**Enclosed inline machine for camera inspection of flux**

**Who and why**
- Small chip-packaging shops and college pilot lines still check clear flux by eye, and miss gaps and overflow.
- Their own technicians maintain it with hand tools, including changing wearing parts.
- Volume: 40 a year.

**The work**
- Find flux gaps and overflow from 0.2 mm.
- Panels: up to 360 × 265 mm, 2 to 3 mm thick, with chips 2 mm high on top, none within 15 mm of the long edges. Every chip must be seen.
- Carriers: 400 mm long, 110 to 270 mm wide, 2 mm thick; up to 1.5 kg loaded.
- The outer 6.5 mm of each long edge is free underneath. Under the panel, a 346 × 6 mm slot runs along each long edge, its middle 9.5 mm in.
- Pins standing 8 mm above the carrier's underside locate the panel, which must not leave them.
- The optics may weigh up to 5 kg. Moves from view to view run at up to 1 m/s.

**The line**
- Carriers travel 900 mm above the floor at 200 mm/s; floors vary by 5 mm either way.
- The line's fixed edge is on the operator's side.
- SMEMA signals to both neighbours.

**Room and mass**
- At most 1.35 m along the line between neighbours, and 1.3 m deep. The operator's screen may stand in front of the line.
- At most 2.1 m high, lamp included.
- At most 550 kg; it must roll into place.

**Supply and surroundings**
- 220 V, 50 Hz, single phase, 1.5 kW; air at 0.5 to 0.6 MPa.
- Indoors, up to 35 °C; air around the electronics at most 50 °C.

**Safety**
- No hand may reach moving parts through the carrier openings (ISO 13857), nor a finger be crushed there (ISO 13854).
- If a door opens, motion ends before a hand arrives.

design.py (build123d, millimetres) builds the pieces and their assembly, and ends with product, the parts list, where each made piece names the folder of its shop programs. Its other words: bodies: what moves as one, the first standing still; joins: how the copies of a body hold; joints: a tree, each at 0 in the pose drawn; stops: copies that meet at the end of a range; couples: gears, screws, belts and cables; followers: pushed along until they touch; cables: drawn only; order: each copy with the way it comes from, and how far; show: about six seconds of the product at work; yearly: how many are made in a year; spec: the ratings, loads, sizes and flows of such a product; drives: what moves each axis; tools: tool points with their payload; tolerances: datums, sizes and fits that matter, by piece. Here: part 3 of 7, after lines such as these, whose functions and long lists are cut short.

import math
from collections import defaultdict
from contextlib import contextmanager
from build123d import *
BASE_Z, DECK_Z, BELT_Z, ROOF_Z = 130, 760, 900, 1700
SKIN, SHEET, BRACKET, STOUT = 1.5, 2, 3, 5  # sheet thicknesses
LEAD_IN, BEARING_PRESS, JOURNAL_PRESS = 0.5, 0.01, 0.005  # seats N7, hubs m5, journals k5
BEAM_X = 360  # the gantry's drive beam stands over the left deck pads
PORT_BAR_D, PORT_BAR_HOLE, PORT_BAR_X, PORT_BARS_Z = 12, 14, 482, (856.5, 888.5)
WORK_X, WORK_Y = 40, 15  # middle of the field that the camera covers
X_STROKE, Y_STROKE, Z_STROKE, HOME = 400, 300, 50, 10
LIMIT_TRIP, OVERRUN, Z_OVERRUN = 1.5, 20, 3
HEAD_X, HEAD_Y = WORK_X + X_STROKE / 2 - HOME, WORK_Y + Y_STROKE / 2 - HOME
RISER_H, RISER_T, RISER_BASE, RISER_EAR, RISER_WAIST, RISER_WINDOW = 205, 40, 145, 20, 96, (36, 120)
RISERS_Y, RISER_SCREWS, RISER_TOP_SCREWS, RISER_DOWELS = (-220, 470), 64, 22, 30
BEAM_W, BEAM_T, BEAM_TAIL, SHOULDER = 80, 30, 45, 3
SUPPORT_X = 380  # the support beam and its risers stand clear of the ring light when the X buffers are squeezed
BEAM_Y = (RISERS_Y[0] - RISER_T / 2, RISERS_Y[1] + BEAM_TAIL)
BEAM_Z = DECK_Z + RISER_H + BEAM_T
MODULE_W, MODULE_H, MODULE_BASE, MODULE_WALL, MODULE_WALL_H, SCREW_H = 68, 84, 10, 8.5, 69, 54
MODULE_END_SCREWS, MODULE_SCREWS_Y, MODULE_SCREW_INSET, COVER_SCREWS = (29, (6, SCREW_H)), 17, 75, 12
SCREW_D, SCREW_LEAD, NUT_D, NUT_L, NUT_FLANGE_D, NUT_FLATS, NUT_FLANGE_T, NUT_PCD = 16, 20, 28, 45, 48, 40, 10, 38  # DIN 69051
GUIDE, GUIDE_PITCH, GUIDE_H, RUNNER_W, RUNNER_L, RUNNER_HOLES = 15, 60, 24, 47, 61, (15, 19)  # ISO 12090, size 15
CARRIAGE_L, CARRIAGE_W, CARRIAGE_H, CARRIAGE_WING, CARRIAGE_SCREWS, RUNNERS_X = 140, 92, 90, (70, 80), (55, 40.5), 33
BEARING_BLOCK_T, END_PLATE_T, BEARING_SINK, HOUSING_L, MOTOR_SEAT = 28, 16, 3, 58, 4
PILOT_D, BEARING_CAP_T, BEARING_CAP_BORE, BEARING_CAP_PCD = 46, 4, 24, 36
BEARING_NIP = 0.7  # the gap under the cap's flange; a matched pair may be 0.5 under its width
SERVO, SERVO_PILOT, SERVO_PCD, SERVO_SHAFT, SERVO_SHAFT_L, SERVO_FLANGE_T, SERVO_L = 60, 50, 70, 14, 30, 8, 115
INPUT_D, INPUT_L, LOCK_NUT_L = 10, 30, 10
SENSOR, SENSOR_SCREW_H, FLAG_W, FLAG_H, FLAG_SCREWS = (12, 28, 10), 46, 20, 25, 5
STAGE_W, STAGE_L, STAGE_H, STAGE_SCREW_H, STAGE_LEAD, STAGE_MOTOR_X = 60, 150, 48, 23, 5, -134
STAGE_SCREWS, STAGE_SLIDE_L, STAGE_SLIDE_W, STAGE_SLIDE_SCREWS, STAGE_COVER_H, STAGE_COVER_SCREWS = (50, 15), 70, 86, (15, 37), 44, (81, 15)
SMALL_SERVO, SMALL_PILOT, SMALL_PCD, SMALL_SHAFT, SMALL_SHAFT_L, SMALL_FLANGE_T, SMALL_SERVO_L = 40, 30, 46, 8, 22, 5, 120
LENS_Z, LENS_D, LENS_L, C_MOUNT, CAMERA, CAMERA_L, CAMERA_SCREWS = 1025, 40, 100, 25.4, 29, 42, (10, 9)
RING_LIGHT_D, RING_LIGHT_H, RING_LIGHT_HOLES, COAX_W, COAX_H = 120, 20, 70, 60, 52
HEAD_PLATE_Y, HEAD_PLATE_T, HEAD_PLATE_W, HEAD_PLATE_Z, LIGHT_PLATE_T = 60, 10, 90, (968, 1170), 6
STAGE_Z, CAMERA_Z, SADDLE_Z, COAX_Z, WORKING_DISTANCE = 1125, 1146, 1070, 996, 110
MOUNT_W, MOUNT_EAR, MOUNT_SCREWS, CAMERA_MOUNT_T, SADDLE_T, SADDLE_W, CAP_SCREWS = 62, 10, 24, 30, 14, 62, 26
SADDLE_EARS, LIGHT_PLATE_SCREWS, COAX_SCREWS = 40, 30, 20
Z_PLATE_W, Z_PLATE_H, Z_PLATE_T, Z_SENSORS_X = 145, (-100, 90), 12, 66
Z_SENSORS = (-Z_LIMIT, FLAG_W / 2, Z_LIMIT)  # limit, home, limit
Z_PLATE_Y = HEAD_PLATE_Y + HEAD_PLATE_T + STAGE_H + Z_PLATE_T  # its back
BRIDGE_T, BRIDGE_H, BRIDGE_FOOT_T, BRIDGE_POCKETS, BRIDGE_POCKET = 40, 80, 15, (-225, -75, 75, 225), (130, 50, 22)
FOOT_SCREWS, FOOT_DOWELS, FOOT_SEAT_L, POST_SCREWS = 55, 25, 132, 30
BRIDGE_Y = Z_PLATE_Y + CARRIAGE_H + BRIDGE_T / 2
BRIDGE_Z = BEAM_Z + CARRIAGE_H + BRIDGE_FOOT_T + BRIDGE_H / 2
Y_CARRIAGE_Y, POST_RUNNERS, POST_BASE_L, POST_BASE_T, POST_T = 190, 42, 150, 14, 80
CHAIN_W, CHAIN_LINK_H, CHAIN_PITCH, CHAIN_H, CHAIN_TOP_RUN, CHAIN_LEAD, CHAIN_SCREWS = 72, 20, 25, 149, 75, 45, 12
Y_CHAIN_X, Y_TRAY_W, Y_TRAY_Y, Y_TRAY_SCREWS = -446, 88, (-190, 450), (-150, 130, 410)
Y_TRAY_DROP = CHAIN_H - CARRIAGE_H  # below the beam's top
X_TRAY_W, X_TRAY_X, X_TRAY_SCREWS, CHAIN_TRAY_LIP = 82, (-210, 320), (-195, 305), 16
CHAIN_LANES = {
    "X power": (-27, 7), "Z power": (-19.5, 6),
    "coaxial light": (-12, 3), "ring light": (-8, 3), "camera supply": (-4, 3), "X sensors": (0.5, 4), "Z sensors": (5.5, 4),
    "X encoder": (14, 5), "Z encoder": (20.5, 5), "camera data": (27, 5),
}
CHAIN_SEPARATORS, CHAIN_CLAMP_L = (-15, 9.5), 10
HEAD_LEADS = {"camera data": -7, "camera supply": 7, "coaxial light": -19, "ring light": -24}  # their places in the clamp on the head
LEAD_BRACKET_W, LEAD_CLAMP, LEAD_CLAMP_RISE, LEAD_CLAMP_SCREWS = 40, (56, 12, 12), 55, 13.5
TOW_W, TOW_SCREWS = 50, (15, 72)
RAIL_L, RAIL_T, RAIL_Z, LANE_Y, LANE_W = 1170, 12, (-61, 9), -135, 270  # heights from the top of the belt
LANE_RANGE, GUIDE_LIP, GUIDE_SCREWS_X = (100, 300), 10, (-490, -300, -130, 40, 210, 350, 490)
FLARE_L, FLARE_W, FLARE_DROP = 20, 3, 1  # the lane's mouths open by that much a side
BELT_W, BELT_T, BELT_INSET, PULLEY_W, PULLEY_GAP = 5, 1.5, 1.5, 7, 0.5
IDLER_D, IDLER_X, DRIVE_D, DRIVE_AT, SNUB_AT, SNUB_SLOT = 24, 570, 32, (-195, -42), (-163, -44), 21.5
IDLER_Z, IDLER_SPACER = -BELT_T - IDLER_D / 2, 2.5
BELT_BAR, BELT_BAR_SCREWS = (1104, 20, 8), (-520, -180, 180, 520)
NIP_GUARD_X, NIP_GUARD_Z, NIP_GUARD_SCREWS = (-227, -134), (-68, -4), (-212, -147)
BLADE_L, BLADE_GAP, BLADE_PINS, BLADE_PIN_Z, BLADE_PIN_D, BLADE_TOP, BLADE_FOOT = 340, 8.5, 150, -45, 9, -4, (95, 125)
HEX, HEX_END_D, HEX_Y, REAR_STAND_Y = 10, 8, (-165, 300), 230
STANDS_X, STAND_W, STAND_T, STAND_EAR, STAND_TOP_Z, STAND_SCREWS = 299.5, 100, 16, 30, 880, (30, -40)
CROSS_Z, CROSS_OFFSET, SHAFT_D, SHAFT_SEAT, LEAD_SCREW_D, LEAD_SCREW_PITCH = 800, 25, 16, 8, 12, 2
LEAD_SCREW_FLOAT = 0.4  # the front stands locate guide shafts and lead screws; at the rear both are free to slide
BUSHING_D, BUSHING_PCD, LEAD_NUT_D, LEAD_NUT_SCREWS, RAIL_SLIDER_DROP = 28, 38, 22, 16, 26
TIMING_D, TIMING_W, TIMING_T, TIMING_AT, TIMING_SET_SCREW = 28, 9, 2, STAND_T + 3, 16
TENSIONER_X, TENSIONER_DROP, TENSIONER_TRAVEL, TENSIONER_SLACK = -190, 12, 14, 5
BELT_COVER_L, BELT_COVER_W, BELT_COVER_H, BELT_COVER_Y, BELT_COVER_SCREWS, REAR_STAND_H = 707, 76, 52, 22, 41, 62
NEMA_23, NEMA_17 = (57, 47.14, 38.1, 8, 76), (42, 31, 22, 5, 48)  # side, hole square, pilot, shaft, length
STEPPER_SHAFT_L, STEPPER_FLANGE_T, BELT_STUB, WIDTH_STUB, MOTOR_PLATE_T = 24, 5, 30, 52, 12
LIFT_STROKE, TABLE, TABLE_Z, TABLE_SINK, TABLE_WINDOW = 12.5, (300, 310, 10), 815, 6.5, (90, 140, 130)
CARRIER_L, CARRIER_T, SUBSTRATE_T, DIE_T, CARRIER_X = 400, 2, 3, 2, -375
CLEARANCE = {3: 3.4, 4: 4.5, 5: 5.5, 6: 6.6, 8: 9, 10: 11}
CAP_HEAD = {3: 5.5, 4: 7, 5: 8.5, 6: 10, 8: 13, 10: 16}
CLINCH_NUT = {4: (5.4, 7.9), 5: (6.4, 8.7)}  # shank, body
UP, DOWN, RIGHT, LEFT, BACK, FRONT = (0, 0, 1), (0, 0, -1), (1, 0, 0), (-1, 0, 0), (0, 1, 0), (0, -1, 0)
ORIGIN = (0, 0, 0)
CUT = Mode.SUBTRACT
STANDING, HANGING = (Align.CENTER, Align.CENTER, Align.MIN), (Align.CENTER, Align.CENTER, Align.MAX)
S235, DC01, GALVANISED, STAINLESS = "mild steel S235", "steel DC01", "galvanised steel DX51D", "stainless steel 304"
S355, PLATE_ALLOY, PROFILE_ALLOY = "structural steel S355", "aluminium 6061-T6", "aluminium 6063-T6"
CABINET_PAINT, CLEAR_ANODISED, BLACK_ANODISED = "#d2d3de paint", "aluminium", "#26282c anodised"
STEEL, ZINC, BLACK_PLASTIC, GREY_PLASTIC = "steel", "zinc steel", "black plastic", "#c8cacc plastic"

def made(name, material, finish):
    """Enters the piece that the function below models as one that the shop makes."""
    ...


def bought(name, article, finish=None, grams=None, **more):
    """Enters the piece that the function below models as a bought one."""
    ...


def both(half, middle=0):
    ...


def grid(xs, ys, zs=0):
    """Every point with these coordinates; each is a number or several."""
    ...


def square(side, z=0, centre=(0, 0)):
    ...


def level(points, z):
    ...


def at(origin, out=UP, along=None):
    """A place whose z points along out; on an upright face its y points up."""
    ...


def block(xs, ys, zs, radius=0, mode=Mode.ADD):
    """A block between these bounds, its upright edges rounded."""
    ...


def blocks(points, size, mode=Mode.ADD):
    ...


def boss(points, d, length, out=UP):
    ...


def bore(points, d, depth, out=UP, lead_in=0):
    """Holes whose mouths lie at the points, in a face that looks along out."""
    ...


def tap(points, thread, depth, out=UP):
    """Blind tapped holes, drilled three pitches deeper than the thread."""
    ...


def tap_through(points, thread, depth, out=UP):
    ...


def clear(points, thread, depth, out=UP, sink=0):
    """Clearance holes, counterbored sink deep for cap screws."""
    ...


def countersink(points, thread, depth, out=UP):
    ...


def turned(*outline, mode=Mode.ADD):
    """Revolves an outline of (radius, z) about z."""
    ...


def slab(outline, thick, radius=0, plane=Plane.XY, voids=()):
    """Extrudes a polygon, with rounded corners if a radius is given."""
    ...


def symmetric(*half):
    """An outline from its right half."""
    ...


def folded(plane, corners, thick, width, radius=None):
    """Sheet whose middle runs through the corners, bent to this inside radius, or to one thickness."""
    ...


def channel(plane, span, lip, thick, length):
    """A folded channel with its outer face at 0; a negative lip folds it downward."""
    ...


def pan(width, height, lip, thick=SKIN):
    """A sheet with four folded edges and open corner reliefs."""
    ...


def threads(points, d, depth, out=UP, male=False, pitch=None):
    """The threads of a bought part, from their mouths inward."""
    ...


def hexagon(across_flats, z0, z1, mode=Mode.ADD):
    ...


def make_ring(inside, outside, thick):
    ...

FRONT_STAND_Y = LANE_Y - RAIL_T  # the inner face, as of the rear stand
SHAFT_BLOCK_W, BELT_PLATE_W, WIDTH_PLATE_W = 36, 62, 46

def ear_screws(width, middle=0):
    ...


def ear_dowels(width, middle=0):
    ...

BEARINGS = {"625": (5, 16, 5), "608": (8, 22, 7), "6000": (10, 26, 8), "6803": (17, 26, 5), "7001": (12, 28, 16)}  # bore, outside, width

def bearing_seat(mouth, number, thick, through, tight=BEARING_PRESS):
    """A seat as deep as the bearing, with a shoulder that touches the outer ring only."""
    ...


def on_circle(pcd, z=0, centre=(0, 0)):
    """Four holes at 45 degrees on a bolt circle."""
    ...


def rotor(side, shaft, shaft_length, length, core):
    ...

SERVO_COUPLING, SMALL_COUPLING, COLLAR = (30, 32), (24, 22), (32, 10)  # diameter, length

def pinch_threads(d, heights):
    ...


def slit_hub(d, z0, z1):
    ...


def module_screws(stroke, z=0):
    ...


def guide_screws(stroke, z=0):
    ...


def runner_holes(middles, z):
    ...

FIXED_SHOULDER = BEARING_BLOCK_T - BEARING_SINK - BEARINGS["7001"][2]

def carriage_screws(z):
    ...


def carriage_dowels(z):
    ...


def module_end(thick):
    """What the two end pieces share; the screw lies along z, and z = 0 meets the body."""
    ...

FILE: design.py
def module_end_screws(z):
    return grid(both(MODULE_END_SCREWS[0]), [h - SCREW_H for h in MODULE_END_SCREWS[1]], z)


@made("Bearing block", PLATE_ALLOY, BLACK_ANODISED)
def make_bearing_block():
    with BuildPart() as end:
        module_end(BEARING_BLOCK_T)
        bore(grid(0, 0, BEARING_BLOCK_T), 23, BEARING_BLOCK_T)
        bore(grid(0, 0, BEARING_BLOCK_T), BEARINGS["7001"][1], BEARING_BLOCK_T - FIXED_SHOULDER, lead_in=LEAD_IN)
        tap(on_circle(BEARING_CAP_PCD, BEARING_BLOCK_T), 3, 9)
        tap(on_circle(SERVO_PCD, BEARING_BLOCK_T), 5, 16)
    return end.part


@made("Bearing cap", "free-cutting steel 11SMnPb30", "blackened steel")
def make_bearing_cap():
    """Its spigot clamps the outer rings while its flange stands clear of the block; the flange centres the motor housing."""
    with BuildPart() as cap:
        boss([ORIGIN], PILOT_D - 0.04, BEARING_CAP_T)
        boss([ORIGIN], BEARINGS["7001"][1] - 0.04, BEARING_SINK + BEARING_NIP, DOWN)
        chamfer(cap.edges().sort_by(Axis.Z)[0], 0.3)
        bore(grid(0, 0, -BEARING_SINK - BEARING_NIP), BEARING_CAP_BORE, BEARING_SINK + BEARING_NIP + BEARING_CAP_T, DOWN, 0.3)
        countersink(on_circle(BEARING_CAP_PCD, BEARING_CAP_T), 3, BEARING_CAP_T)
    return cap.part


@made("End plate", PLATE_ALLOY, BLACK_ANODISED)
def make_end_plate():
    with BuildPart() as end:
        module_end(END_PLATE_T)
        bore(grid(0, 0, END_PLATE_T), SCREW_D + 4, END_PLATE_T)
        bore(grid(0, 0, END_PLATE_T), BEARINGS["6000"][1], BEARINGS["6000"][2] + 2, lead_in=LEAD_IN)  # the bearing floats
    return end.part


@made("Motor housing", PLATE_ALLOY, CLEAR_ANODISED)
def make_motor_housing():
    """Sits on the bearing block's face, centred by the bearing cap."""
    with BuildPart() as housing:
        block(both(SERVO / 2), both(SERVO / 2), (0, HOUSING_L), 3)
        bore(grid(0, 0, HOUSING_L), SERVO_PILOT, MOTOR_SEAT, lead_in=LEAD_IN)
        bore(grid(0, 0, HOUSING_L - MOTOR_SEAT), PILOT_D, HOUSING_L - MOTOR_SEAT, lead_in=LEAD_IN)
        bore([ORIGIN], PILOT_D, BEARING_CAP_T, DOWN, LEAD_IN)
        clear(on_circle(SERVO_PCD, HOUSING_L), 5, HOUSING_L)
        with BuildSketch(Plane.XZ):  # window for the coupling's key
            with Locations((0, INPUT_L - BEARING_SINK)):
                RectangleRounded(*SERVO_COUPLING, 5.5)
        extrude(amount=-SERVO, mode=CUT)
    return housing.part


SENSOR_LEAD = (0, -8, SENSOR[2] / 2)


@bought("Axis sensor", "flat inductive proximity sensor, 24 V, 4 mm range", "#e07b1a plastic", 15)
def make_axis_sensor():
    with BuildPart() as sensor:
        block(both(SENSOR[0] / 2), (SENSOR_LEAD[1], SENSOR_LEAD[1] + SENSOR[1]), (0, SENSOR[2]), 1)
        clear(grid(0, 0, SENSOR[2]), 3, SENSOR[2])
    return sensor.part


HUB_SCREWS, HUB_H, HUB_PORTS = 30, 20, (-18, -6, 6, 18)


@bought("Sensor hub", "M8 sensor junction connector, four keyed sockets", "#d8c020 plastic", 60)
def make_sensor_hub():
    with BuildPart() as hub:
        block(both(HUB_SCREWS + 5), both(10), (0, 6), 3)
        block(both(25), both(10), (0, 14), 2)
        boss(grid(HUB_PORTS, 0), 9, HUB_H)
        clear(grid(both(HUB_SCREWS), 0, 6), 3, 6)
    return hub.part


@made("Sensor flag", DC01, ZINC)
def make_sensor_flag():
    with BuildPart() as flag:
        block(both(FLAG_W / 2), (5 - FLAG_H, 5), (0, SHEET), 2)
        clear(grid(both(FLAG_SCREWS), 0, SHEET), 3, SHEET)
    return flag.part


# ================================================================ Risers, beams and bridge
Y_MODULE_Y = WORK_Y + Y_CARRIAGE_Y + NUT_FLANGE_T / 2
X_MODULE_X = WORK_X + NUT_FLANGE_T / 2
SUPPORT_RAIL_Y = WORK_Y + BRIDGE_Y
Y_HUB_Y, X_HUB_X, Z_HUB_X = -130, -250, -62


@made("Riser", PLATE_ALLOY, CLEAR_ANODISED)
def make_riser():
    outline = symmetric((RISER_BASE / 2, 0), (RISER_BASE / 2, RISER_EAR), (RISER_WAIST / 2, RISER_EAR), (BEAM_W / 2 - 5, RISER_H))
    middle = RISER_T / 2
    with BuildPart() as riser:
        slab(outline, RISER_T)
        fillet([e for e in riser.edges().filter_by(Axis.Z) if math.isclose(abs(e.center().X), RISER_WAIST / 2)], 9)
        block(both(RISER_WINDOW[0] / 2), both(RISER_WINDOW[1] / 2, RISER_H / 2), (0, RISER_T), 12, CUT)
        clear(grid(both(RISER_SCREWS), RISER_EAR, middle), 8, RISER_EAR, BACK)
        bore(grid(both(RISER_DOWELS), 0, middle), 6, 12, FRONT, LEAD_IN)
        tap(grid(both(RISER_TOP_SCREWS), RISER_H, middle), 8, 18, BACK)
        bore(grid(0, RISER_H, middle), 6, 12, BACK, LEAD_IN)
    return riser.part


def beam(shoulder):
    """A beam along x with its top at z = 0, and a shoulder between these two y to lay the guide against."""
    block(BEAM_Y, both(BEAM_W / 2), (-BEAM_T, 0))
    block(BEAM_Y, shoulder, (0, SHOULDER))
    clear(grid(RISERS_Y, both(RISER_TOP_SCREWS)), 8, BEAM_T, sink=9)
    bore(grid(RISERS_Y, 0, -BEAM_T), 6, 12, DOWN, LEAD_IN)


@made("Drive beam", PLATE_ALLOY, CLEAR_ANODISED)
def make_drive_beam():
    with BuildPart() as bar:
        beam((MODULE_W / 2, BEAM_W / 2))
        with Locations((Y_MODULE_Y, 0)):
            tap(module_screws(Y_STROKE), 5, 14)
        tap(grid(Y_TRAY_SCREWS, BEAM_W / 2, -BEAM_T / 2), 4, 10, BACK)
        tap(grid(both(HUB_SCREWS, Y_HUB_Y), -BEAM_W / 2, -BEAM_T / 2), 3, 8, FRONT)
    return bar.part


@made("Support beam", PLATE_ALLOY, CLEAR_ANODISED)
def make_support_beam():
    with BuildPart() as bar:
        beam((GUIDE / 2, GUIDE / 2 + 6))
        with Locations((SUPPORT_RAIL_Y, 0)):
            tap(guide_screws(Y_STROKE), 4, 10)
    return bar.part


CHAIN_TOW = CHAIN_LEAD - CHAIN_TOP_RUN + CHAIN_PITCH / 2  # from a carriage's middle to the screws of its chain
FOOT_SEAT = BRIDGE_Y - Y_CARRIAGE_Y
FOOT_TOW_SCREWS = grid(CHAIN_TOW, both(CHAIN_SCREWS, -Y_CHAIN_X - BEAM_X), BRIDGE_FOOT_T)


@made("Bridge foot", PLATE_ALLOY, CLEAR_ANODISED)
def make_bridge_foot():
    """Lies on the Y carriage, and tows the Y chain."""
    with BuildPart() as foot:
        block(both(CARRIAGE_L / 2), (-FOOT_SEAT_L / 2, -Y_CHAIN_X - BEAM_X + CHAIN_W / 2 - 5), (0, BRIDGE_FOOT_T), 4)
        clear(carriage_screws(BRIDGE_FOOT_T), 5, BRIDGE_FOOT_T, sink=5.5)
        bore(carriage_dowels(0), 4, BRIDGE_FOOT_T, DOWN, LEAD_IN)
        tap_through(grid(FOOT_SEAT, both(FOOT_SCREWS), BRIDGE_FOOT_T), 8, BRIDGE_FOOT_T)
        bore(grid(FOOT_SEAT, both(FOOT_DOWELS), BRIDGE_FOOT_T), 8, BRIDGE_FOOT_T, lead_in=LEAD_IN)
        clear(FOOT_TOW_SCREWS, 4, BRIDGE_FOOT_T)
    return foot.part


POST_H = BRIDGE_Z - BRIDGE_H / 2 - BEAM_Z - GUIDE_H


@made("Bridge post", PLATE_ALLOY, CLEAR_ANODISED)
def make_bridge_post():
    with BuildPart() as post:
        block(both(POST_BASE_L / 2), both(POST_T / 2), (0, POST_BASE_T))
        block(both(BRIDGE_T / 2), both(POST_T / 2), (0, POST_H))
        clear(runner_holes(both(POST_RUNNERS), POST_BASE_T), 5, POST_BASE_T)
        tap(grid(0, both(POST_SCREWS), POST_H), 8, 16)
    return post.part


def chain_run(stroke):
    return stroke + 2 * CHAIN_PITCH


def chain_anchor(stroke):
    """From a chain's bend, at home, back to the screws of its fixed end."""
    return HOME - chain_run(stroke) + CHAIN_PITCH / 2


X_CHAIN_ANCHOR = HEAD_X + CHAIN_LEAD + chain_anchor(X_STROKE)
BRIDGE_SCREWS = (*both(FOOT_SCREWS, -BEAM_X), *both(POST_SCREWS, SUPPORT_X))


@made("Bridge", PLATE_ALLOY, CLEAR_ANODISED)
def make_bridge():
    """Its front face, at z = 0, carries the X module on a shoulder."""
    length, top, middle = (-BEAM_X - FOOT_SEAT_L / 2, SUPPORT_X + POST_T / 2), BRIDGE_H / 2, -BRIDGE_T / 2
    with BuildPart() as bridge:
        block(length, both(top), (-BRIDGE_T, 0))
        block(length, (-top, -MODULE_W / 2), (0, SHOULDER))
        for x in BRIDGE_POCKETS:
            block(both(BRIDGE_POCKET[0] / 2, x), both(BRIDGE_POCKET[1] / 2), (-BRIDGE_T, BRIDGE_POCKET[2] - BRIDGE_T), 10, CUT)
        with Locations((X_MODULE_X, 0)):
            tap(module_screws(X_STROKE), 5, 13)
        clear(grid(BRIDGE_SCREWS, top, middle), 8, BRIDGE_H, BACK, sink=12)
        bore(grid(both(FOOT_DOWELS, -BEAM_X), -top, middle), 8, 16, FRONT, LEAD_IN)
        tap(grid(X_TRAY_SCREWS, top, middle) + grid(X_CHAIN_ANCHOR, top, both(CHAIN_SCREWS, middle)), 4, 9, BACK)
        tap(grid(both(HUB_SCREWS, X_HUB_X), -top, middle), 3, 8, FRONT)
    return bridge.part


# ================================================================ Drag chains
# A chain is drawn as the run that lies in the tray and the bend that travels along it
CHAIN = "drag chain 20 x 63, bend radius 63, with separators and strain-relief end brackets"
CHAIN_FLOOR = 3
CHAIN_R = (CHAIN_H - CHAIN_FLOOR) / 2


def chain_clamp(end, width, z):
    """The strain relief beyond a chain's last link, which grips each lead at that height."""
    block((end + 2 - CHAIN_CLAMP_L, end + 2), both(width / 2), both(CHAIN_LINK_H / 2 - 2, z))
    for offset, d in CHAIN_LANES.values():
        bore([(end + 2, -offset, z)], d, CHAIN_CLAMP_L, RIGHT)


def chain_lower_run(stroke):
    links = [HOME - (k + 0.5) * CHAIN_PITCH for k in range(chain_run(stroke) // CHAIN_PITCH)]
    with BuildPart() as run:
        blocks(grid(HOME - chain_run(stroke) / 2, both(CHAIN_W / 2 - 1.5), 5), (chain_run(stroke), 1, 12))
        blocks(grid(links, both(CHAIN_W / 2 - 1)), (CHAIN_PITCH - 2, 2, CHAIN_LINK_H + 2))
        blocks(grid(links, 0), (14, CHAIN_W - 2, 2))
        chain_clamp(HOME - chain_run(stroke), CHAIN_W, CHAIN_FLOOR + CHAIN_LINK_H / 2)
        clear(grid(chain_anchor(stroke), both(CHAIN_SCREWS), 2), 4, 2)
    return run.part


@bought("Y chain run", CHAIN, BLACK_PLASTIC, 190)
def make_y_chain_run():
    return chain_lower_run(Y_STROKE)


@bought("X chain run", CHAIN, BLACK_PLASTIC, 240)
def make_x_chain_run():
    return chain_lower_run(X_STROKE)


CHAIN_TOW_HOLES = grid(CHAIN_TOW - CHAIN_LEAD, both(CHAIN_SCREWS), CHAIN_H)


@bought("Chain bend", CHAIN, BLACK_PLASTIC, 160, threads=threads(CHAIN_TOW_HOLES, 4, 5))
def make_chain_bend():
    half, centre = CHAIN_W / 2 - 2.5, CHAIN_FLOOR + CHAIN_R
    links = [-(k + 0.5) * CHAIN_PITCH for k in range(CHAIN_TOP_RUN // CHAIN_PITCH)]
    with BuildPart() as bend:
        with BuildSketch(Plane.XZ.offset(half - 2), Plane.XZ.offset(-half)):
            with Locations((0, centre)):
                Circle(CHAIN_R)
                Circle(CHAIN_R - CHAIN_LINK_H, mode=CUT)
                Rectangle(CHAIN_H, CHAIN_H, align=(Align.MAX, Align.CENTER), mode=CUT)
                with PolarLocations(CHAIN_R, 4, -54, 144):
                    Rectangle(14, 3, mode=CUT)
            with Locations((0, CHAIN_H)):
                Rectangle(CHAIN_TOP_RUN, CHAIN_LINK_H, align=Align.MAX)
        extrude(amount=2)
        with Locations(at((0, 0, centre), FRONT)), PolarLocations(CHAIN_R - 2, 5, -72, 180):
            Box(2, 14, 2 * half - 2)
        blocks(grid(links, 0, (CHAIN_H - 2, CHAIN_H - CHAIN_LINK_H)), (14, 2 * half - 2, 2))
        blocks(grid(links[-1], 0, CHAIN_H - 5), (18, 2 * half - 2, 5))
        blocks(grid(links, [-offset for offset in CHAIN_SEPARATORS], CHAIN_H - CHAIN_LINK_H), (8, 1.5, CHAIN_LINK_H))
        chain_clamp(-CHAIN_TOP_RUN, 2 * half, CHAIN_H - CHAIN_LINK_H / 2)
        bore(CHAIN_TOW_HOLES, 4, 5)
    return bend.part


Y_CHAIN_Y = HEAD_Y + Y_CARRIAGE_Y + CHAIN_LEAD
Y_TRAY_MIDDLE = sum(Y_TRAY_Y) / 2
Y_TRAY_NUTS = grid(both(CHAIN_SCREWS, Y_CHAIN_X + BEAM_X + BEAM_W / 2), Y_CHAIN_Y + chain_anchor(Y_STROKE) - Y_TRAY_MIDDLE, -SHEET)


@made("Y chain tray", GALVANISED, ZINC)
def make_y_chain_tray():
    mid, edge = SHEET / 2, SHEET / 2 - Y_TRAY_W
    with BuildPart() as tray:
        folded(Plane.XZ, [(-mid, Y_TRAY_DROP - 3), (-mid, -mid), (edge, -mid), (edge, CHAIN_TRAY_LIP)], SHEET, Y_TRAY_Y[1] - Y_TRAY_Y[0])
        clear(grid(0, [y - Y_TRAY_MIDDLE for y in Y_TRAY_SCREWS], Y_TRAY_DROP - BEAM_T / 2), 4, SHEET, RIGHT)
        bore(Y_TRAY_NUTS, CLINCH_NUT[4][0], SHEET, DOWN)
    return tray.part


@made("X chain tray", GALVANISED, ZINC)
def make_x_chain_tray():
    with BuildPart() as tray:
        channel(Plane.YZ.offset(sum(X_TRAY_X) / 2), X_TRAY_W, CHAIN_TRAY_LIP + SHEET, SHEET, X_TRAY_X[1] - X_TRAY_X[0])
        clear(grid(X_TRAY_SCREWS, 0, SHEET) + grid(X_CHAIN_ANCHOR, both(CHAIN_SCREWS), SHEET), 4, SHEET)
    return tray.part


TOW_RISE = BRIDGE_H / 2 + SHEET + CHAIN_H - TOW_SCREWS[1]
TOW_HOLES = grid(CHAIN_TOW, both(CHAIN_SCREWS, BRIDGE_Y - Z_PLATE_Y), TOW_RISE + BRACKET)


@made("Tow bracket", DC01, ZINC)
def make_tow_bracket():
    mid = BRACKET / 2
    with BuildPart() as bracket:
        folded(Plane.YZ, [(mid, -12), (mid, TOW_RISE + mid), (BRIDGE_Y - Z_PLATE_Y + CHAIN_W / 2, TOW_RISE + mid)], BRACKET, TOW_W)
        clear(grid(both(TOW_SCREWS[0]), BRACKET), 5, BRACKET, BACK)
        clear(TOW_HOLES, 4, BRACKET)
    return bracket.part


# ================================================================ Z stage
STAGE = "ball screw stage KK60, 12 mm screw of 5 mm lead, steel U guide"
STAGE_ON_PLATE = STAGE_Z - BRIDGE_Z
STAGE_BASE, STAGE_END_T, STAGE_BEARING_T, STAGE_FLANGE_T = 8, 12, 18, 8
STAGE_MOUNT_HOLES = grid(both(STAGE_SCREWS[0]), both(STAGE_SCREWS[1]), STAGE_BASE)
STAGE_COVER_HOLES = grid(both(STAGE_COVER_SCREWS[0]), both(STAGE_COVER_SCREWS[1]), STAGE_COVER_H)
STAGE_MOTOR_HOLES = [(STAGE_MOTOR_X, y, z) for y, z, _ in on_circle(SMALL_PCD, 0, (0, STAGE_SCREW_H))]
STAGE_SLIDE_HOLES = grid(both(STAGE_SLIDE_SCREWS[0]), both(STAGE_SLIDE_SCREWS[1]), STAGE_H)

@made("Z plate", PLATE_ALLOY, CLEAR_ANODISED)
def make_z_plate():
    with BuildPart() as plate:
        block(both(Z_PLATE_W / 2), Z_PLATE_H, (0, Z_PLATE_T), 8)
        clear(carriage_screws(Z_PLATE_T), 5, Z_PLATE_T, sink=5.5)
        bore(carriage_dowels(0), 4, Z_PLATE_T, DOWN, LEAD_IN)
        tap_through(grid(both(STAGE_SCREWS[1]), both(STAGE_SCREWS[0], STAGE_ON_PLATE), Z_PLATE_T), 5, Z_PLATE_T)
        tap_through(grid(both(TOW_SCREWS[0]), TOW_SCREWS[1], Z_PLATE_T), 5, Z_PLATE_T)
        tap_through(grid(Z_SENSORS_X, [STAGE_ON_PLATE + z for z in Z_SENSORS], Z_PLATE_T), 3, Z_PLATE_T)
        tap_through(grid(Z_HUB_X, both(HUB_SCREWS), Z_PLATE_T), 3, Z_PLATE_T)
    return plate.part


@bought("Z guide body", STAGE, "blackened steel", 1150, threads=threads(STAGE_MOTOR_HOLES, 4, STAGE_FLANGE_T + 2, LEFT) + threads(STAGE_COVER_HOLES, 3, 8))
def make_z_guide_body():
    half, across = STAGE_L / 2, both(STAGE_W / 2)
    with BuildPart() as body:
        block(both(half), across, (0, 23))
        block(both(half), both(21), (STAGE_BASE, 23), mode=CUT)
        blocks(grid(0, both(20.5), 14), (STAGE_L, 2, 4))
        block((half, half + STAGE_END_T), across, (0, STAGE_COVER_H))
        block((STAGE_MOTOR_X, -half), across, (0, STAGE_COVER_H))
        block((STAGE_MOTOR_X + STAGE_FLANGE_T, -half - STAGE_BEARING_T), both(13), (STAGE_BASE, STAGE_COVER_H), 2, CUT)
        for out in (LEFT, RIGHT):
            boss([(-out[0] * half, 0, 35)], 8, half - (STAGE_SLIDE_L + Z_STROKE) / 2 - Z_OVERRUN, out)  # bumpers
        bore([(STAGE_MOTOR_X, 0, STAGE_SCREW_H)], SMALL_PILOT, STAGE_FLANGE_T, LEFT)
        bore([(STAGE_MOTOR_X, 0, STAGE_SCREW_H)], SMALL_SHAFT + 0.1, half - STAGE_MOTOR_X + 9, LEFT)
        clear(STAGE_MOUNT_HOLES, 5, STAGE_BASE, sink=5)
        bore(STAGE_MOTOR_HOLES, 4, STAGE_FLANGE_T + 2, LEFT)
        bore(STAGE_COVER_HOLES, 3, 8)
    return body.part


@bought("Z ball screw", STAGE, STEEL, 150)
def make_z_ball_screw():
    start = STAGE_MOTOR_X + SMALL_SHAFT_L + 1
    with BuildPart() as spindle:
        Cylinder(6, STAGE_L - 0.1)
        boss(grid(0, 0, start), SMALL_SHAFT, STAGE_L / 2 + 8 - start)
    return spindle.part


@bought("Z slide", STAGE, STEEL, 450, threads=threads(STAGE_SLIDE_HOLES, 5, 14))
def make_z_slide():
    with BuildPart() as slide:
        block(both(STAGE_SLIDE_L / 2), both(19), (STAGE_BASE + 1.5, 40))  # with its end wipers
        block(both(27), both(20.97), (STAGE_BASE + 1, 40))
        blocks(grid(0, both(20.5), 13.97), (STAGE_L, 2.06, 4.06), CUT)
        block(both(25), both(STAGE_SLIDE_W / 2), (34, STAGE_H))
        block(both(25), both(STAGE_W / 2 + 1), (STAGE_COVER_H - 2, STAGE_H), mode=CUT)
        bore([(STAGE_SLIDE_L / 2, 0, STAGE_SCREW_H)], 12.1, STAGE_SLIDE_L, RIGHT)
        bore(STAGE_SLIDE_HOLES, 5, 14)
    return slide.part


@made("Z cover", "aluminium 5052-H32", BLACK_ANODISED)
def make_z_cover():
    with BuildPart() as cover:
        block(both(STAGE_L / 2 + STAGE_END_T), both(STAGE_W / 2), (0, SKIN), 2)
        clear(level(STAGE_COVER_HOLES, SKIN), 3, SKIN)
    return cover.part


Z_FLAG_REACH = HEAD_PLATE_T / 2 + STAGE_H - SENSOR[2] - 2


@made("Z flag", DC01, ZINC)
def make_z_flag():
    mid = SHEET / 2
    with BuildPart() as flag:
        folded(Plane.XZ, [(-5, mid), (Z_FLAG_REACH - mid, mid), (Z_FLAG_REACH - mid, 14)], SHEET, FLAG_W)
        clear(grid(0, both(FLAG_SCREWS), SHEET), 3, SHEET)
    return flag.part


# ================================================================ Optical head
HEAD_SLIDE_SCREWS = grid(both(STAGE_SLIDE_SCREWS[1]), both(STAGE_SLIDE_SCREWS[0]), HEAD_PLATE_T)


@made("Head plate", PLATE_ALLOY, BLACK_ANODISED)
def make_head_plate():
    """Its origin lies on the middle of the Z slide."""
    bottom, top = (z - STAGE_Z for z in HEAD_PLATE_Z)
    with BuildPart() as plate:
        block(both(HEAD_PLATE_W / 2), (bottom, top), (0, HEAD_PLATE_T), 2)
        clear(HEAD_SLIDE_SCREWS, 5, HEAD_PLATE_T, sink=5.5)
        tap_through(grid(both(MOUNT_SCREWS), CAMERA_Z - STAGE_Z, HEAD_PLATE_T), 4, HEAD_PLATE_T)
        tap_through(grid(both(SADDLE_EARS), SADDLE_Z - STAGE_Z, HEAD_PLATE_T), 4, HEAD_PLATE_T)
        clear(grid(both(COAX_SCREWS), COAX_Z - STAGE_Z, HEAD_PLATE_T), 4, HEAD_PLATE_T)
        tap(grid(both(LIGHT_PLATE_SCREWS), bottom, HEAD_PLATE_T / 2), 4, 12, FRONT)
        tap(grid(HEAD_PLATE_W / 2, both(FLAG_SCREWS), HEAD_PLATE_T / 2), 3, 8, RIGHT)
        tap(grid(both(LEAD_CLAMP_SCREWS), top, HEAD_PLATE_T / 2), 3, 9, BACK)
    return plate.part


def eared_mount(front, neck, width, thick, ears):
    """A T-shaped bracket about the optical axis, with its ears on the head plate."""
    ear = HEAD_PLATE_Y - MOUNT_EAR
    with BuildSketch(Plane.XY.offset(-thick / 2)) as plan:
        Polygon(*symmetric((neck / 2, front), (neck / 2, ear), (width / 2, ear), (width / 2, HEAD_PLATE_Y)), align=None)
        fillet(plan.vertices().group_by(Axis.Y)[1].sort_by(Axis.X)[1:3], 4.5)
    extrude(plan.sketch, thick)
    clear(grid(both(ears), ear), 4, MOUNT_EAR, FRONT)


CAMERA_HOLES = grid(both(CAMERA_SCREWS[0]), CAMERA / 2, both(CAMERA_SCREWS[1]))
CAMERA_GRIP = 11


@made("Camera mount", PLATE_ALLOY, BLACK_ANODISED)
def make_camera_mount():
    reach = HEAD_PLATE_Y - CAMERA / 2
    with BuildPart() as mount:
        eared_mount(CAMERA / 2, CAMERA + 2, MOUNT_W, CAMERA_MOUNT_T, MOUNT_SCREWS)
        clear([(x, HEAD_PLATE_Y, z) for x, _, z in CAMERA_HOLES], 3, reach, BACK, sink=reach - CAMERA_GRIP)
    return mount.part


@made("Lens saddle", PLATE_ALLOY, BLACK_ANODISED)
def make_lens_saddle():
    with BuildPart() as saddle:
        eared_mount(1, SADDLE_W, HEAD_PLATE_W, SADDLE_T, SADDLE_EARS)
        Hole(LENS_D / 2)
        tap(grid(both(CAP_SCREWS), 1), 4, 12, FRONT)
    return saddle.part


LENS_CAP_FRONT = -LENS_D / 2 - 6


@made("Lens clamp", PLATE_ALLOY, BLACK_ANODISED)
def make_lens_clamp():
    with BuildPart() as cap:
        block(both(SADDLE_W / 2), (LENS_CAP_FRONT, -1), both(SADDLE_T / 2))
        Hole(LENS_D / 2)
        clear(grid(both(CAP_SCREWS), LENS_CAP_FRONT), 4, -LENS_CAP_FRONT, FRONT)
    return cap.part


@made("Light plate", PLATE_ALLOY, BLACK_ANODISED)
def make_light_plate():
    with BuildPart() as plate:
        block(both(HEAD_PLATE_W / 2), (-HEAD_PLATE_W / 2, HEAD_PLATE_Y + HEAD_PLATE_T), (-LIGHT_PLATE_T, 0), 6)
        Hole(COAX_W / 2 - 4)
        clear(square(RING_LIGHT_HOLES), 3, LIGHT_PLATE_T)
        clear(grid(both(LIGHT_PLATE_SCREWS), HEAD_PLATE_Y + HEAD_PLATE_T / 2), 4, LIGHT_PLATE_T)
    return plate.part


LEAD_BRACKET_HOLES = grid(both(LEAD_CLAMP_SCREWS), HEAD_PLATE_Y + HEAD_PLATE_T / 2, BRACKET)
LEAD_CLAMP_HOLES = grid(both(LEAD_CLAMP_SCREWS), -LEAD_CLAMP[1] / 2)


@made("Lead bracket", DC01, ZINC)
def make_lead_bracket():
    """Stands on the head plate and holds the leads' clamp over the camera, so that nothing pulls at a plug."""
    mid, face = BRACKET / 2, LEAD_CLAMP[1] / 2
    with BuildPart() as bracket:
        folded(Plane.YZ, [(HEAD_PLATE_Y + HEAD_PLATE_T, mid), (face + mid, mid), (face + mid, LEAD_CLAMP_RISE + LEAD_CLAMP[2] / 2)], BRACKET, LEAD_BRACKET_W)
        clear(LEAD_BRACKET_HOLES, 3, BRACKET)
        tap_through(grid(both(LEAD_CLAMP_SCREWS), face, LEAD_CLAMP_RISE), 3, BRACKET, FRONT)
    return bracket.part


@bought("Lead clamp", "split strain-relief clamp for four leads", BLACK_PLASTIC, 10)
def make_lead_clamp():
    with BuildPart() as clamp:
        Box(*LEAD_CLAMP)
        for lead, x in HEAD_LEADS.items():
            bore([(x, 0, LEAD_CLAMP[2] / 2)], CHAIN_LANES[lead][1], LEAD_CLAMP[2])
        clear(LEAD_CLAMP_HOLES, 3, LEAD_CLAMP[1], FRONT)
    return clamp.part


C_PITCH = C_MOUNT / 32  # C-mount, 1 inch x 32
CAMERA_PLUGS = grid(both(7), 0, CAMERA_L / 2 + 10)


@bought("Camera", "5 megapixel CCD camera, C-mount, GigE, 24 V 3 W", "#2f5f9e paint", 90, threads=threads(CAMERA_HOLES, 3, 6, BACK) + threads(grid(0, 0, -CAMERA_L / 2), C_MOUNT, 6, DOWN, pitch=C_PITCH))
def make_camera():
    with BuildPart() as camera:
        block(both(CAMERA / 2), both(CAMERA / 2), both(CAMERA_L / 2), 2)
        boss(CAMERA_PLUGS, 11, 10, DOWN)
        bore(grid(0, 0, -CAMERA_L / 2), C_MOUNT, 6, DOWN)
        bore(CAMERA_HOLES, 3, 6, BACK)
    return camera.part


@bought("Lens", "telecentric lens 0.35 x, C-mount, 110 mm working distance", BLACK_ANODISED, 230, threads=threads(grid(0, 0, LENS_L + 4), C_MOUNT, 4, male=True, pitch=C_PITCH))
def make_lens():
    r = LENS_D / 2
    with BuildPart() as lens:
        turned((0, 3), (r - 3, 3), (r - 3, 0), (r, 0), (r, 62), (15, 76), (15, LENS_L), (C_MOUNT / 2, LENS_L), (C_MOUNT / 2, LENS_L + 4), (0, LENS_L + 4))
    return lens.part


COAX_HOLES = grid(both(COAX_SCREWS), HEAD_PLATE_Y)


@bought("Coaxial light", "coaxial LED light 40 x 40 with beam splitter, 24 V 6 W", BLACK_ANODISED, 260, threads=threads(COAX_HOLES, 4, 8, BACK))
def make_coaxial_light():
    with BuildPart() as light:
        block(both(COAX_W / 2), (-COAX_W / 2, HEAD_PLATE_Y), both(COAX_H / 2), 2)
        block(both(22), both(22), both(COAX_H / 2), 2, CUT)
        bore(COAX_HOLES, 4, 8, BACK)
    return light.part


@bought("Ring light", "low-angle LED ring light 120 mm, 24 V 8 W", BLACK_ANODISED, 240, threads=threads(square(RING_LIGHT_HOLES), 3, 8))
def make_ring_light():
    r = RING_LIGHT_D / 2
    with BuildPart() as light:
        turned((36, 0), (36, -4), (r - 4, -RING_LIGHT_H), (r, -RING_LIGHT_H), (r, -2), (r - 2, 0))
        bore(square(RING_LIGHT_HOLES), 3, 8)
    return light.part


# ================================================================ Conveyor
# Pieces on a rail are drawn as on the rear one: x along it, y up from the top of the belt, z from its inner face into the lane.
BAR_Y = -BELT_T - BELT_BAR[1] / 2
RAIL_STAND_SCREWS = [p for x in both(STANDS_X) for p in grid(both(STAND_SCREWS[0], x), STAND_SCREWS[1])]
BLADE_PIN_PLACES = grid(both(BLADE_PINS, WORK_X), BLADE_PIN_Z)


def conveyor_rail(mirrored):
    with BuildPart() as rail:
        block(both(RAIL_L / 2), RAIL_Z, (-RAIL_T, 0), 4)
        bearing_seat((*DRIVE_AT, 0), "6803", RAIL_T, 23)
        tap_through(grid(both(IDLER_X), IDLER_Z) + RAIL_STAND_SCREWS, 5, RAIL_T)
        tap_through(BLADE_PIN_PLACES, 4, RAIL_T)
        with BuildSketch(Plane(origin=SNUB_AT)):
            SlotOverall(SNUB_SLOT, CLEARANCE[5], rotation=90)  # trims the belt's tension
        extrude(amount=-RAIL_T, mode=CUT)
        clear(grid(BELT_BAR_SCREWS, BAR_Y, -RAIL_T), 4, RAIL_T, DOWN, sink=6)
        tap(grid(GUIDE_SCREWS_X, RAIL_Z[1], -RAIL_T / 2), 3, 7, BACK)
        bore(grid(both(PORT_BAR_X), [z - BELT_Z for z in PORT_BARS_Z]), PORT_BAR_HOLE, RAIL_T)
        with BuildSketch(Plane.XZ.offset(-RAIL_Z[1])):
            Polygon((RAIL_L / 2 - FLARE_L, 0), (RAIL_L / 2, -FLARE_W), (RAIL_L / 2, 0), align=None)
            mirror(about=Plane.YZ)
        extrude(amount=RAIL_Z[1] + FLARE_DROP, dir=FRONT, mode=CUT)
        if mirrored:
            mirror(about=Plane.XY, mode=Mode.REPLACE)
    return rail.part


@made("Front rail", PLATE_ALLOY, "#8296a6 anodised")
def make_front_rail():
    return conveyor_rail(mirrored=True)


@made("Rear rail", PLATE_ALLOY, "#3c4246 anodised")
def make_rear_rail():
    return conveyor_rail(mirrored=False)


@made("Edge guide", STAINLESS, "stainless steel")
def make_edge_guide():
    """The blade clamps the panel under its lip."""
    start, end = both(CARRIER_L / 2, WORK_X)
    half = RAIL_L / 2 - FLARE_L
    with BuildPart() as guide:
        slab([(-half, 0), (start - 30, 0), (start, -GUIDE_LIP), (end, -GUIDE_LIP), (end + 30, 0), (half, 0), (half, RAIL_T), (-half, RAIL_T)], SHEET, 2)
        clear(grid(GUIDE_SCREWS_X, RAIL_T / 2, SHEET), 3, SHEET)
    return guide.part


@made("Belt bar", PLATE_ALLOY, "#4a4540 anodised")
def make_belt_bar():
    """Carries the upper run, and fills the nips of the end pulleys."""
    with BuildPart() as bar:
        Box(*BELT_BAR, align=STANDING)
        either_end = [hand * x for x in NIP_GUARD_SCREWS for hand in both(1)]
        tap_through(grid((*BELT_BAR_SCREWS, *either_end), 0, BELT_BAR[2]), 4, BELT_BAR[2])
        bore(grid(both(PORT_BAR_X), 0, BELT_BAR[2]), PORT_BAR_HOLE, BELT_BAR[2])
    return bar.part


@made("Nip guard", STAINLESS, "stainless steel")
def make_nip_guard():
    """Keeps fingers from between drive and snub pulley, and lifts off over the shaft's flats."""
    with BuildPart() as guard:
        block(NIP_GUARD_X, NIP_GUARD_Z, (0, SKIN), 4)
        with BuildSketch():
            with Locations(DRIVE_AT):
                Circle(HEX / 2 + 2)
                Rectangle(HEX + 1, DRIVE_D, align=(Align.CENTER, Align.MAX))
            with Locations(SNUB_AT):
                SlotCenterToCenter(SNUB_SLOT - CLEARANCE[5], CAP_HEAD[5] + 1.5, rotation=90)
        extrude(amount=SKIN, mode=CUT)
        clear(grid(NIP_GUARD_SCREWS, BAR_Y, SKIN), 4, SKIN)
    return guard.part


def belt_outline(wheels, grow):
    """The face inside a belt round wheels (x, y, radius), anticlockwise; a negative radius bears on the belt's back."""
    circles = [(Vector(x, y), r + grow) for x, y, r in wheels]
    runs = []
    for (a, ra), (b, rb) in zip(circles, circles[1:] + circles[:1]):
        heading = (b - a).normalized().rotate(Axis.Z, math.degrees(math.asin((ra - rb) / (b - a).length)))
        outward = heading.rotate(Axis.Z, -90)
        runs.append((a + outward * ra, b + outward * rb, heading))
    with BuildSketch(mode=Mode.PRIVATE) as inside:
        with BuildLine():
            for (start, end, heading), following in zip(runs, runs[1:] + runs[:1]):
                Line(start, end)
                TangentArc(end, following[0], tangent=heading)
        make_face()
    return inside.sketch


def belt(wheels, thick, width):
    with BuildPart() as loop:
        extrude(belt_outline(wheels, thick), width, dir=UP)
        extrude(belt_outline(wheels, 0), width, dir=UP, mode=CUT)
    return loop.part


@bought("Edge belt", "endless elastic antistatic flat belt 5 x 1.5 x 2280, polyurethane", "#5c2a1c rubber", 22, material="TPU")
def make_edge_belt():
    """Has no cord, and goes on stretched 4%, to 15 N; 0.5% of length is 2 N, which the snub trims. It slips on the drive pulley at about 12 N."""
    r = IDLER_D / 2
    return belt([(IDLER_X, IDLER_Z, r), (-IDLER_X, IDLER_Z, r), (*DRIVE_AT, DRIVE_D / 2), (*SNUB_AT, -r - BELT_T)], BELT_T, BELT_W)


PULLEY_FLANGE = 0.8


def pulley_rim(d):
    r, far = d / 2, PULLEY_W - PULLEY_FLANGE
    return [(r + 1, 0), (r + 1, PULLEY_FLANGE), (r, PULLEY_FLANGE), (r, far), (r + 1, far), (r + 1, PULLEY_W)]


@made("Idler pulley", PLATE_ALLOY, CLEAR_ANODISED)
def make_idler_pulley():
    with BuildPart() as pulley:
        turned((0, 0), *pulley_rim(IDLER_D), (0, PULLEY_W))
        bearing_seat((0, 0, PULLEY_W), "625", PULLEY_W, 13)
    return pulley.part


@made("Idler spacer", "stainless steel 303", "stainless steel")
def make_idler_spacer():
    return make_ring(5.1, 8.5, IDLER_SPACER)


HEX_BORE = HEX + 0.1


@made("Drive pulley", PLATE_ALLOY, CLEAR_ANODISED)
def make_drive_pulley():
    hub, end = (BEARINGS["6803"][0] + BEARING_PRESS) / 2, -PULLEY_GAP - 8
    with BuildPart() as pulley:
        turned((0, end), (hub - LEAD_IN, end), (hub, end + LEAD_IN), (hub, -PULLEY_GAP), (hub + 1.25, -PULLEY_GAP), (hub + 1.25, 0), *pulley_rim(DRIVE_D), (0, PULLEY_W))
        hexagon(HEX_BORE, end, PULLEY_W, CUT)
    return pulley.part


HEX_L = HEX_Y[1] - HEX_Y[0]


@made("Drive shaft", "free-cutting steel 11SMnPb30", "blackened steel")
def make_drive_shaft():
    """Its front journal slides: drawn back 50 mm with its rear block and motor, it frees both belts."""
    with BuildPart() as shaft:
        hexagon(HEX, 0, HEX_L)
        boss([ORIGIN], HEX_END_D - 0.02, 10, DOWN)
        boss(grid(0, 0, HEX_L), HEX_END_D + JOURNAL_PRESS, BELT_STUB)
        ends = shaft.edges().filter_by(GeomType.CIRCLE).sort_by(Axis.Z)
        chamfer([ends[0], ends[-1]], LEAD_IN)
    return shaft.part


def stand(width, height, thick):
    """An upright plate on the deck, with an ear at each side; y = 0 is the deck."""
    reach = width / 2 + STAND_EAR
    with BuildSketch() as outline:
        Polygon(*symmetric((reach, 0), (reach, EAR_H), (width / 2, EAR_H), (width / 2, height)), align=None)
        fillet(outline.vertices().filter_by_position(Axis.X, -width / 2 - 1, width / 2 + 1), 4.5)
    extrude(outline.sketch, thick)
    clear(grid(ear_screws(width), EAR_H, thick / 2), 6, EAR_H, BACK)
    bore(grid(ear_dowels(width), EAR_H, thick / 2), 6, EAR_H, BACK, LEAD_IN)


EAR_H = 14
CROSS_H, DRIVE_H = CROSS_Z - DECK_Z, BELT_Z + DRIVE_AT[1] - DECK_Z


def cross_seats(hand, shaft_depth):
    """Seats of the guide shaft and of the lead screw's bearing, in the face toward the lane."""
    bore(grid(-hand * CROSS_OFFSET, CROSS_H, STAND_T), SHAFT_D, shaft_depth, lead_in=LEAD_IN)
    bearing_seat((hand * CROSS_OFFSET, CROSS_H, STAND_T), "608", STAND_T, 17)


@made("Front stand", PLATE_ALLOY, CLEAR_ANODISED)
def make_front_stand():
    with BuildPart() as plate:
        stand(STAND_W, STAND_TOP_Z - DECK_Z, STAND_T)
        clear(grid(CROSS_OFFSET, CROSS_H, STAND_T), 6, STAND_T)
        cross_seats(-1, SHAFT_SEAT)
        clear(grid(both(STAND_SCREWS[0]), BELT_Z + STAND_SCREWS[1] - DECK_Z, STAND_T), 5, STAND_T)
    return plate.part


@made("Rear stand", PLATE_ALLOY, CLEAR_ANODISED)
def make_rear_stand():
    with BuildPart() as plate:
        stand(STAND_W, REAR_STAND_H, STAND_T)
        tap(grid(both(BELT_COVER_SCREWS), REAR_STAND_H, STAND_T / 2), 4, 8, BACK)
        cross_seats(1, STAND_T)
    return plate.part


@made("Shaft block", PLATE_ALLOY, CLEAR_ANODISED)
def make_shaft_block():
    with BuildPart() as plate:
        stand(SHAFT_BLOCK_W, DRIVE_H + SHAFT_BLOCK_W / 2, STAND_T)
        bearing_seat((0, DRIVE_H, STAND_T), "608", STAND_T, 17)
    return plate.part


def motor_plate(width, height, nema, screw_holes, thread):
    with BuildPart() as plate:
        stand(width, height + width / 2, MOTOR_PLATE_T)
        bore(grid(0, height, MOTOR_PLATE_T), nema[2] + 0.1, MOTOR_PLATE_T, lead_in=LEAD_IN)
        screw_holes(square(nema[1], MOTOR_PLATE_T, (0, height)), thread, MOTOR_PLATE_T)
    return plate.part


@made("Belt motor plate", PLATE_ALLOY, CLEAR_ANODISED)
def make_belt_motor_plate():
    return motor_plate(BELT_PLATE_W, DRIVE_H, NEMA_23, tap_through, 4)  # NEMA 23


@made("Width motor plate", PLATE_ALLOY, CLEAR_ANODISED)
def make_width_motor_plate():
    return motor_plate(WIDTH_PLATE_W, CROSS_H, NEMA_17, clear, 3)  # NEMA 17


def stepper_stator(nema, hole_d):
    side, holes, pilot, shaft, length = nema
    with BuildPart() as stator:
        Box(side, side, length, align=HANGING)
        chamfer(stator.edges().filter_by(Axis.Z), 3)
        boss([ORIGIN], pilot, 2)
        block(both(8), (0, side / 2 + 6), (2 - length, 14 - length))
        bore(grid(0, 0, 2), shaft + 0.1, length)
        bore(grid(0, 0, -10), side / 2 + 1, length - 20)
        bore(square(holes), hole_d, 10)
    return stator.part


def stepper_rotor(nema):
    side, _, _, shaft, length = nema
    return rotor(side, shaft, STEPPER_SHAFT_L, length - 3, (10.1, length - 20.2))


STEPPER_57, STEPPER_42 = "stepper motor NEMA 23, 24 V 2.8 A, 1 N m at speed", "stepper motor NEMA 17, 24 V 1.5 A, 0.5 N m"


@bought("Belt motor stator", STEPPER_57, BLACK_ANODISED, 780)
def make_belt_motor_stator():
    side, _, _, _, length = NEMA_23
    with BuildPart() as stator:
        add(stepper_stator(NEMA_23, 5))
        blocks(square(side, -length), (20, 20, length - STEPPER_FLANGE_T), CUT)
    return stator.part


@bought("Belt motor rotor", STEPPER_57, STEEL, 270)
def make_belt_motor_rotor():
    return stepper_rotor(NEMA_23)


@bought("Width motor stator", STEPPER_42, BLACK_ANODISED, 280, threads=threads(square(NEMA_17[1]), 3, 10))
def make_width_motor_stator():
    return stepper_stator(NEMA_17, 3)


@bought("Width motor rotor", STEPPER_42, STEEL, 80)
def make_width_motor_rotor():
    return stepper_rotor(NEMA_17)


BUSHING_HOLES, LEAD_NUT_HOLES = on_circle(BUSHING_PCD), grid(0, both(LEAD_NUT_SCREWS))


@made("Rail slider", PLATE_ALLOY, CLEAR_ANODISED)
def make_rail_slider():
    """Carries the rear rail; drawn from behind, about the height of the guide shaft."""
    with BuildPart() as slider:
        block(both(STAND_W / 2), (-RAIL_SLIDER_DROP, STAND_TOP_Z - CROSS_Z), (0, STAND_T), 4)
        for x, d, holes in ((CROSS_OFFSET, BUSHING_D, BUSHING_HOLES), (-CROSS_OFFSET, LEAD_NUT_D, LEAD_NUT_HOLES)):
            with Locations((x, 0, STAND_T)):
                bore([ORIGIN], d, STAND_T, lead_in=LEAD_IN)
                tap_through(holes, 4, STAND_T)
        clear(grid(both(STAND_SCREWS[0]), BELT_Z + STAND_SCREWS[1] - CROSS_Z, STAND_T), 5, STAND_T)
        tap(grid(both(FLAG_SCREWS), -RAIL_SLIDER_DROP, STAND_T / 2), 3, 8, FRONT)
    return slider.part


CROSS_L = REAR_STAND_Y - FRONT_STAND_Y
SHAFT_END = grid(0, 0, -SHAFT_SEAT)


@bought("Guide shaft", "hardened linear shaft 16 g6, one end tapped M6", "chrome", 610, threads=threads(SHAFT_END, 6, 15, DOWN))
def make_guide_shaft():
    with BuildPart() as shaft:
        boss(grid(0, 0, -SHAFT_SEAT), SHAFT_D - 0.02, CROSS_L + 2 * SHAFT_SEAT)
        chamfer(shaft.edges().filter_by(GeomType.CIRCLE), LEAD_IN)
        bore(SHAFT_END, 6, 15, DOWN)
    return shaft.part


FLANGE_T, BUSHING_L, BUSHING_SINK = 6, 37, 4.1


@bought("Stop collar", "slit clamping shaft collar 16", "blackened steel", 40, threads=pinch_threads(COLLAR[0], COLLAR[1] / 2))
def make_stop_collar():
    with BuildPart() as collar:
        add(make_ring(SHAFT_D - 0.02, *COLLAR))
        slit_hub(COLLAR[0], 0, COLLAR[1])
    return collar.part


def flanged_sleeve(inside, outside, length, flange, holes, sink=0):
    with BuildPart() as sleeve:
        block(both(flange[0] / 2), both(flange[1] / 2), (0, FLANGE_T), 5)
        boss([ORIGIN], outside - 0.02, length - FLANGE_T, DOWN)
        Hole(inside / 2)
        clear(level(holes, FLANGE_T), 4, FLANGE_T, sink=sink)
    return sleeve.part


@bought("Ball bushing", "flanged linear ball bushing LMK16UU", STEEL, 105)
def make_ball_bushing():
    return flanged_sleeve(SHAFT_D + 0.03, BUSHING_D, BUSHING_L, (37, 37), BUSHING_HOLES, BUSHING_SINK)


LEAD_SCREW = "lead screw Tr12 x 2 with bronze nut, ends machined, shoulders within 0.1"


@bought("Width nut", LEAD_SCREW, "bronze", 85)
def make_width_nut():
    return flanged_sleeve(LEAD_SCREW_D + 0.1, LEAD_NUT_D, 30, (24, 42), LEAD_NUT_HOLES)


@bought("Width screw", LEAD_SCREW, STEEL, 310)
def make_width_screw():
    with BuildPart() as spindle:
        boss([ORIGIN], 8, 10, DOWN)
        boss([ORIGIN], 8 - 0.02, CROSS_L + WIDTH_STUB)  # slides in the rear bearing
        ends = spindle.edges().filter_by(GeomType.CIRCLE).sort_by(Axis.Z)
        chamfer([ends[0], ends[-1]], LEAD_IN)
        boss([ORIGIN], LEAD_SCREW_D, CROSS_L - LEAD_SCREW_FLOAT)
        block(both(4), (3.5, 4), both(4, CROSS_L + TIMING_AT + TIMING_SET_SCREW), mode=CUT)  # flat for the pulley's set screw
    return spindle.part


@bought("Timing pulley", "timing belt pulley HTD 3M, 30 teeth, bore 8", CLEAR_ANODISED, 25, threads=threads(grid(0, 10, TIMING_SET_SCREW), 4, 6, BACK))
def make_timing_pulley():
    r = TIMING_D / 2
    with BuildPart() as pulley:
        turned((4, 0), (r + 2.5, 0), (r + 2.5, 1), (r, 1), (r, TIMING_W + 2), (r + 2.5, TIMING_W + 2), (r + 2.5, TIMING_W + 3), (10, TIMING_W + 3), (10, 20), (4, 20))
        bore(grid(0, 10, TIMING_SET_SCREW), 4, 10, BACK)
    return pulley.part


@bought("Timing belt", "timing belt HTD 1290-3M-9", "black rubber", 28, material="rubber CR")
def make_timing_belt():
    roller = (CROSS_OFFSET - TENSIONER_X, -TENSIONER_DROP, -BEARINGS["625"][1] / 2 - TIMING_T)
    return belt([(STANDS_X, 0, TIMING_D / 2), (-STANDS_X, 0, TIMING_D / 2), roller], TIMING_T, TIMING_W)  # without its teeth


BELT_COVER_HOLES = [p for x in both(STANDS_X) for p in grid(both(BELT_COVER_SCREWS, x), STAND_T / 2 - BELT_COVER_Y)]


@made("Timing belt cover", GALVANISED, ZINC)
def make_timing_belt_cover():
    """Lies on the rear stands, and lifts off over their shafts once the drive shaft is drawn."""
    rim, axis = -BELT_COVER_H, BELT_COVER_H - SKIN - REAR_STAND_H + CROSS_H
    with BuildPart() as cover:
        pan(BELT_COVER_L, BELT_COVER_W, rim)
        for offset, d in ((-CROSS_OFFSET, SHAFT_D + 2), (CROSS_OFFSET, LEAD_SCREW_D + 2)):
            blocks(grid(both(STANDS_X, offset), -BELT_COVER_W / 2, rim), (d, 2 * SKIN, axis + d / 2), CUT)
        d = SMALL_COUPLING[0] + 3
        blocks(grid(STANDS_X + CROSS_OFFSET, BELT_COVER_W / 2, rim), (d, 2 * SKIN, axis + d / 2), CUT)
        blocks(grid(both(BELT_COVER_L / 2), STAND_T / 2 - BELT_COVER_Y, rim), (2 * SKIN, STAND_T + 2, 8), CUT)
        clear(BELT_COVER_HOLES, 4, SKIN)
    return cover.part


@bought("Washer M4", "large washer ISO 7093 M4", ZINC, 0.8)
def make_washer_m4():
    return make_ring(4.3, 12, 1)


@bought("Washer M5", "ISO7089 M5")
def make_washer_m5():
    return make_ring(5.3, 10, 1)


@bought("Lock nut M5", "ISO7040 M5")
def make_lock_nut_m5():
    with BuildPart() as nut:
        hexagon(8, 0, 4.7)
        boss([ORIGIN], 7, 6.2)
        Hole(2.5)
    return nut.part


# ================================================================ Lift and stop
@made("Clamp blade", STAINLESS, "stainless steel")
def make_clamp_blade():
    """Stands on the lift table on two feet, and slides up on two pins."""
    sole, hem = TABLE_Z + TABLE[2] - BELT_Z, RAIL_Z[0] - 6
    outline = symmetric((BLADE_FOOT[0] - 8, hem), (BLADE_FOOT[0], sole), (BLADE_FOOT[1], sole), (BLADE_FOOT[1] + 8, hem), (BLADE_L / 2, hem), (BLADE_L / 2, BLADE_TOP))
    with BuildPart() as blade:
        slab(outline, BRACKET, 3)
        with BuildSketch():
            with Locations(*grid(both(BLADE_PINS), BLADE_PIN_Z - LIFT_STROKE / 2)):
                SlotCenterToCenter(LIFT_STROKE + 1, BLADE_PIN_D + 0.3, rotation=90)
        extrude(amount=BRACKET, mode=CUT)
    return blade.part


BLADE_PIN_L = BLADE_GAP + BRACKET + 0.3
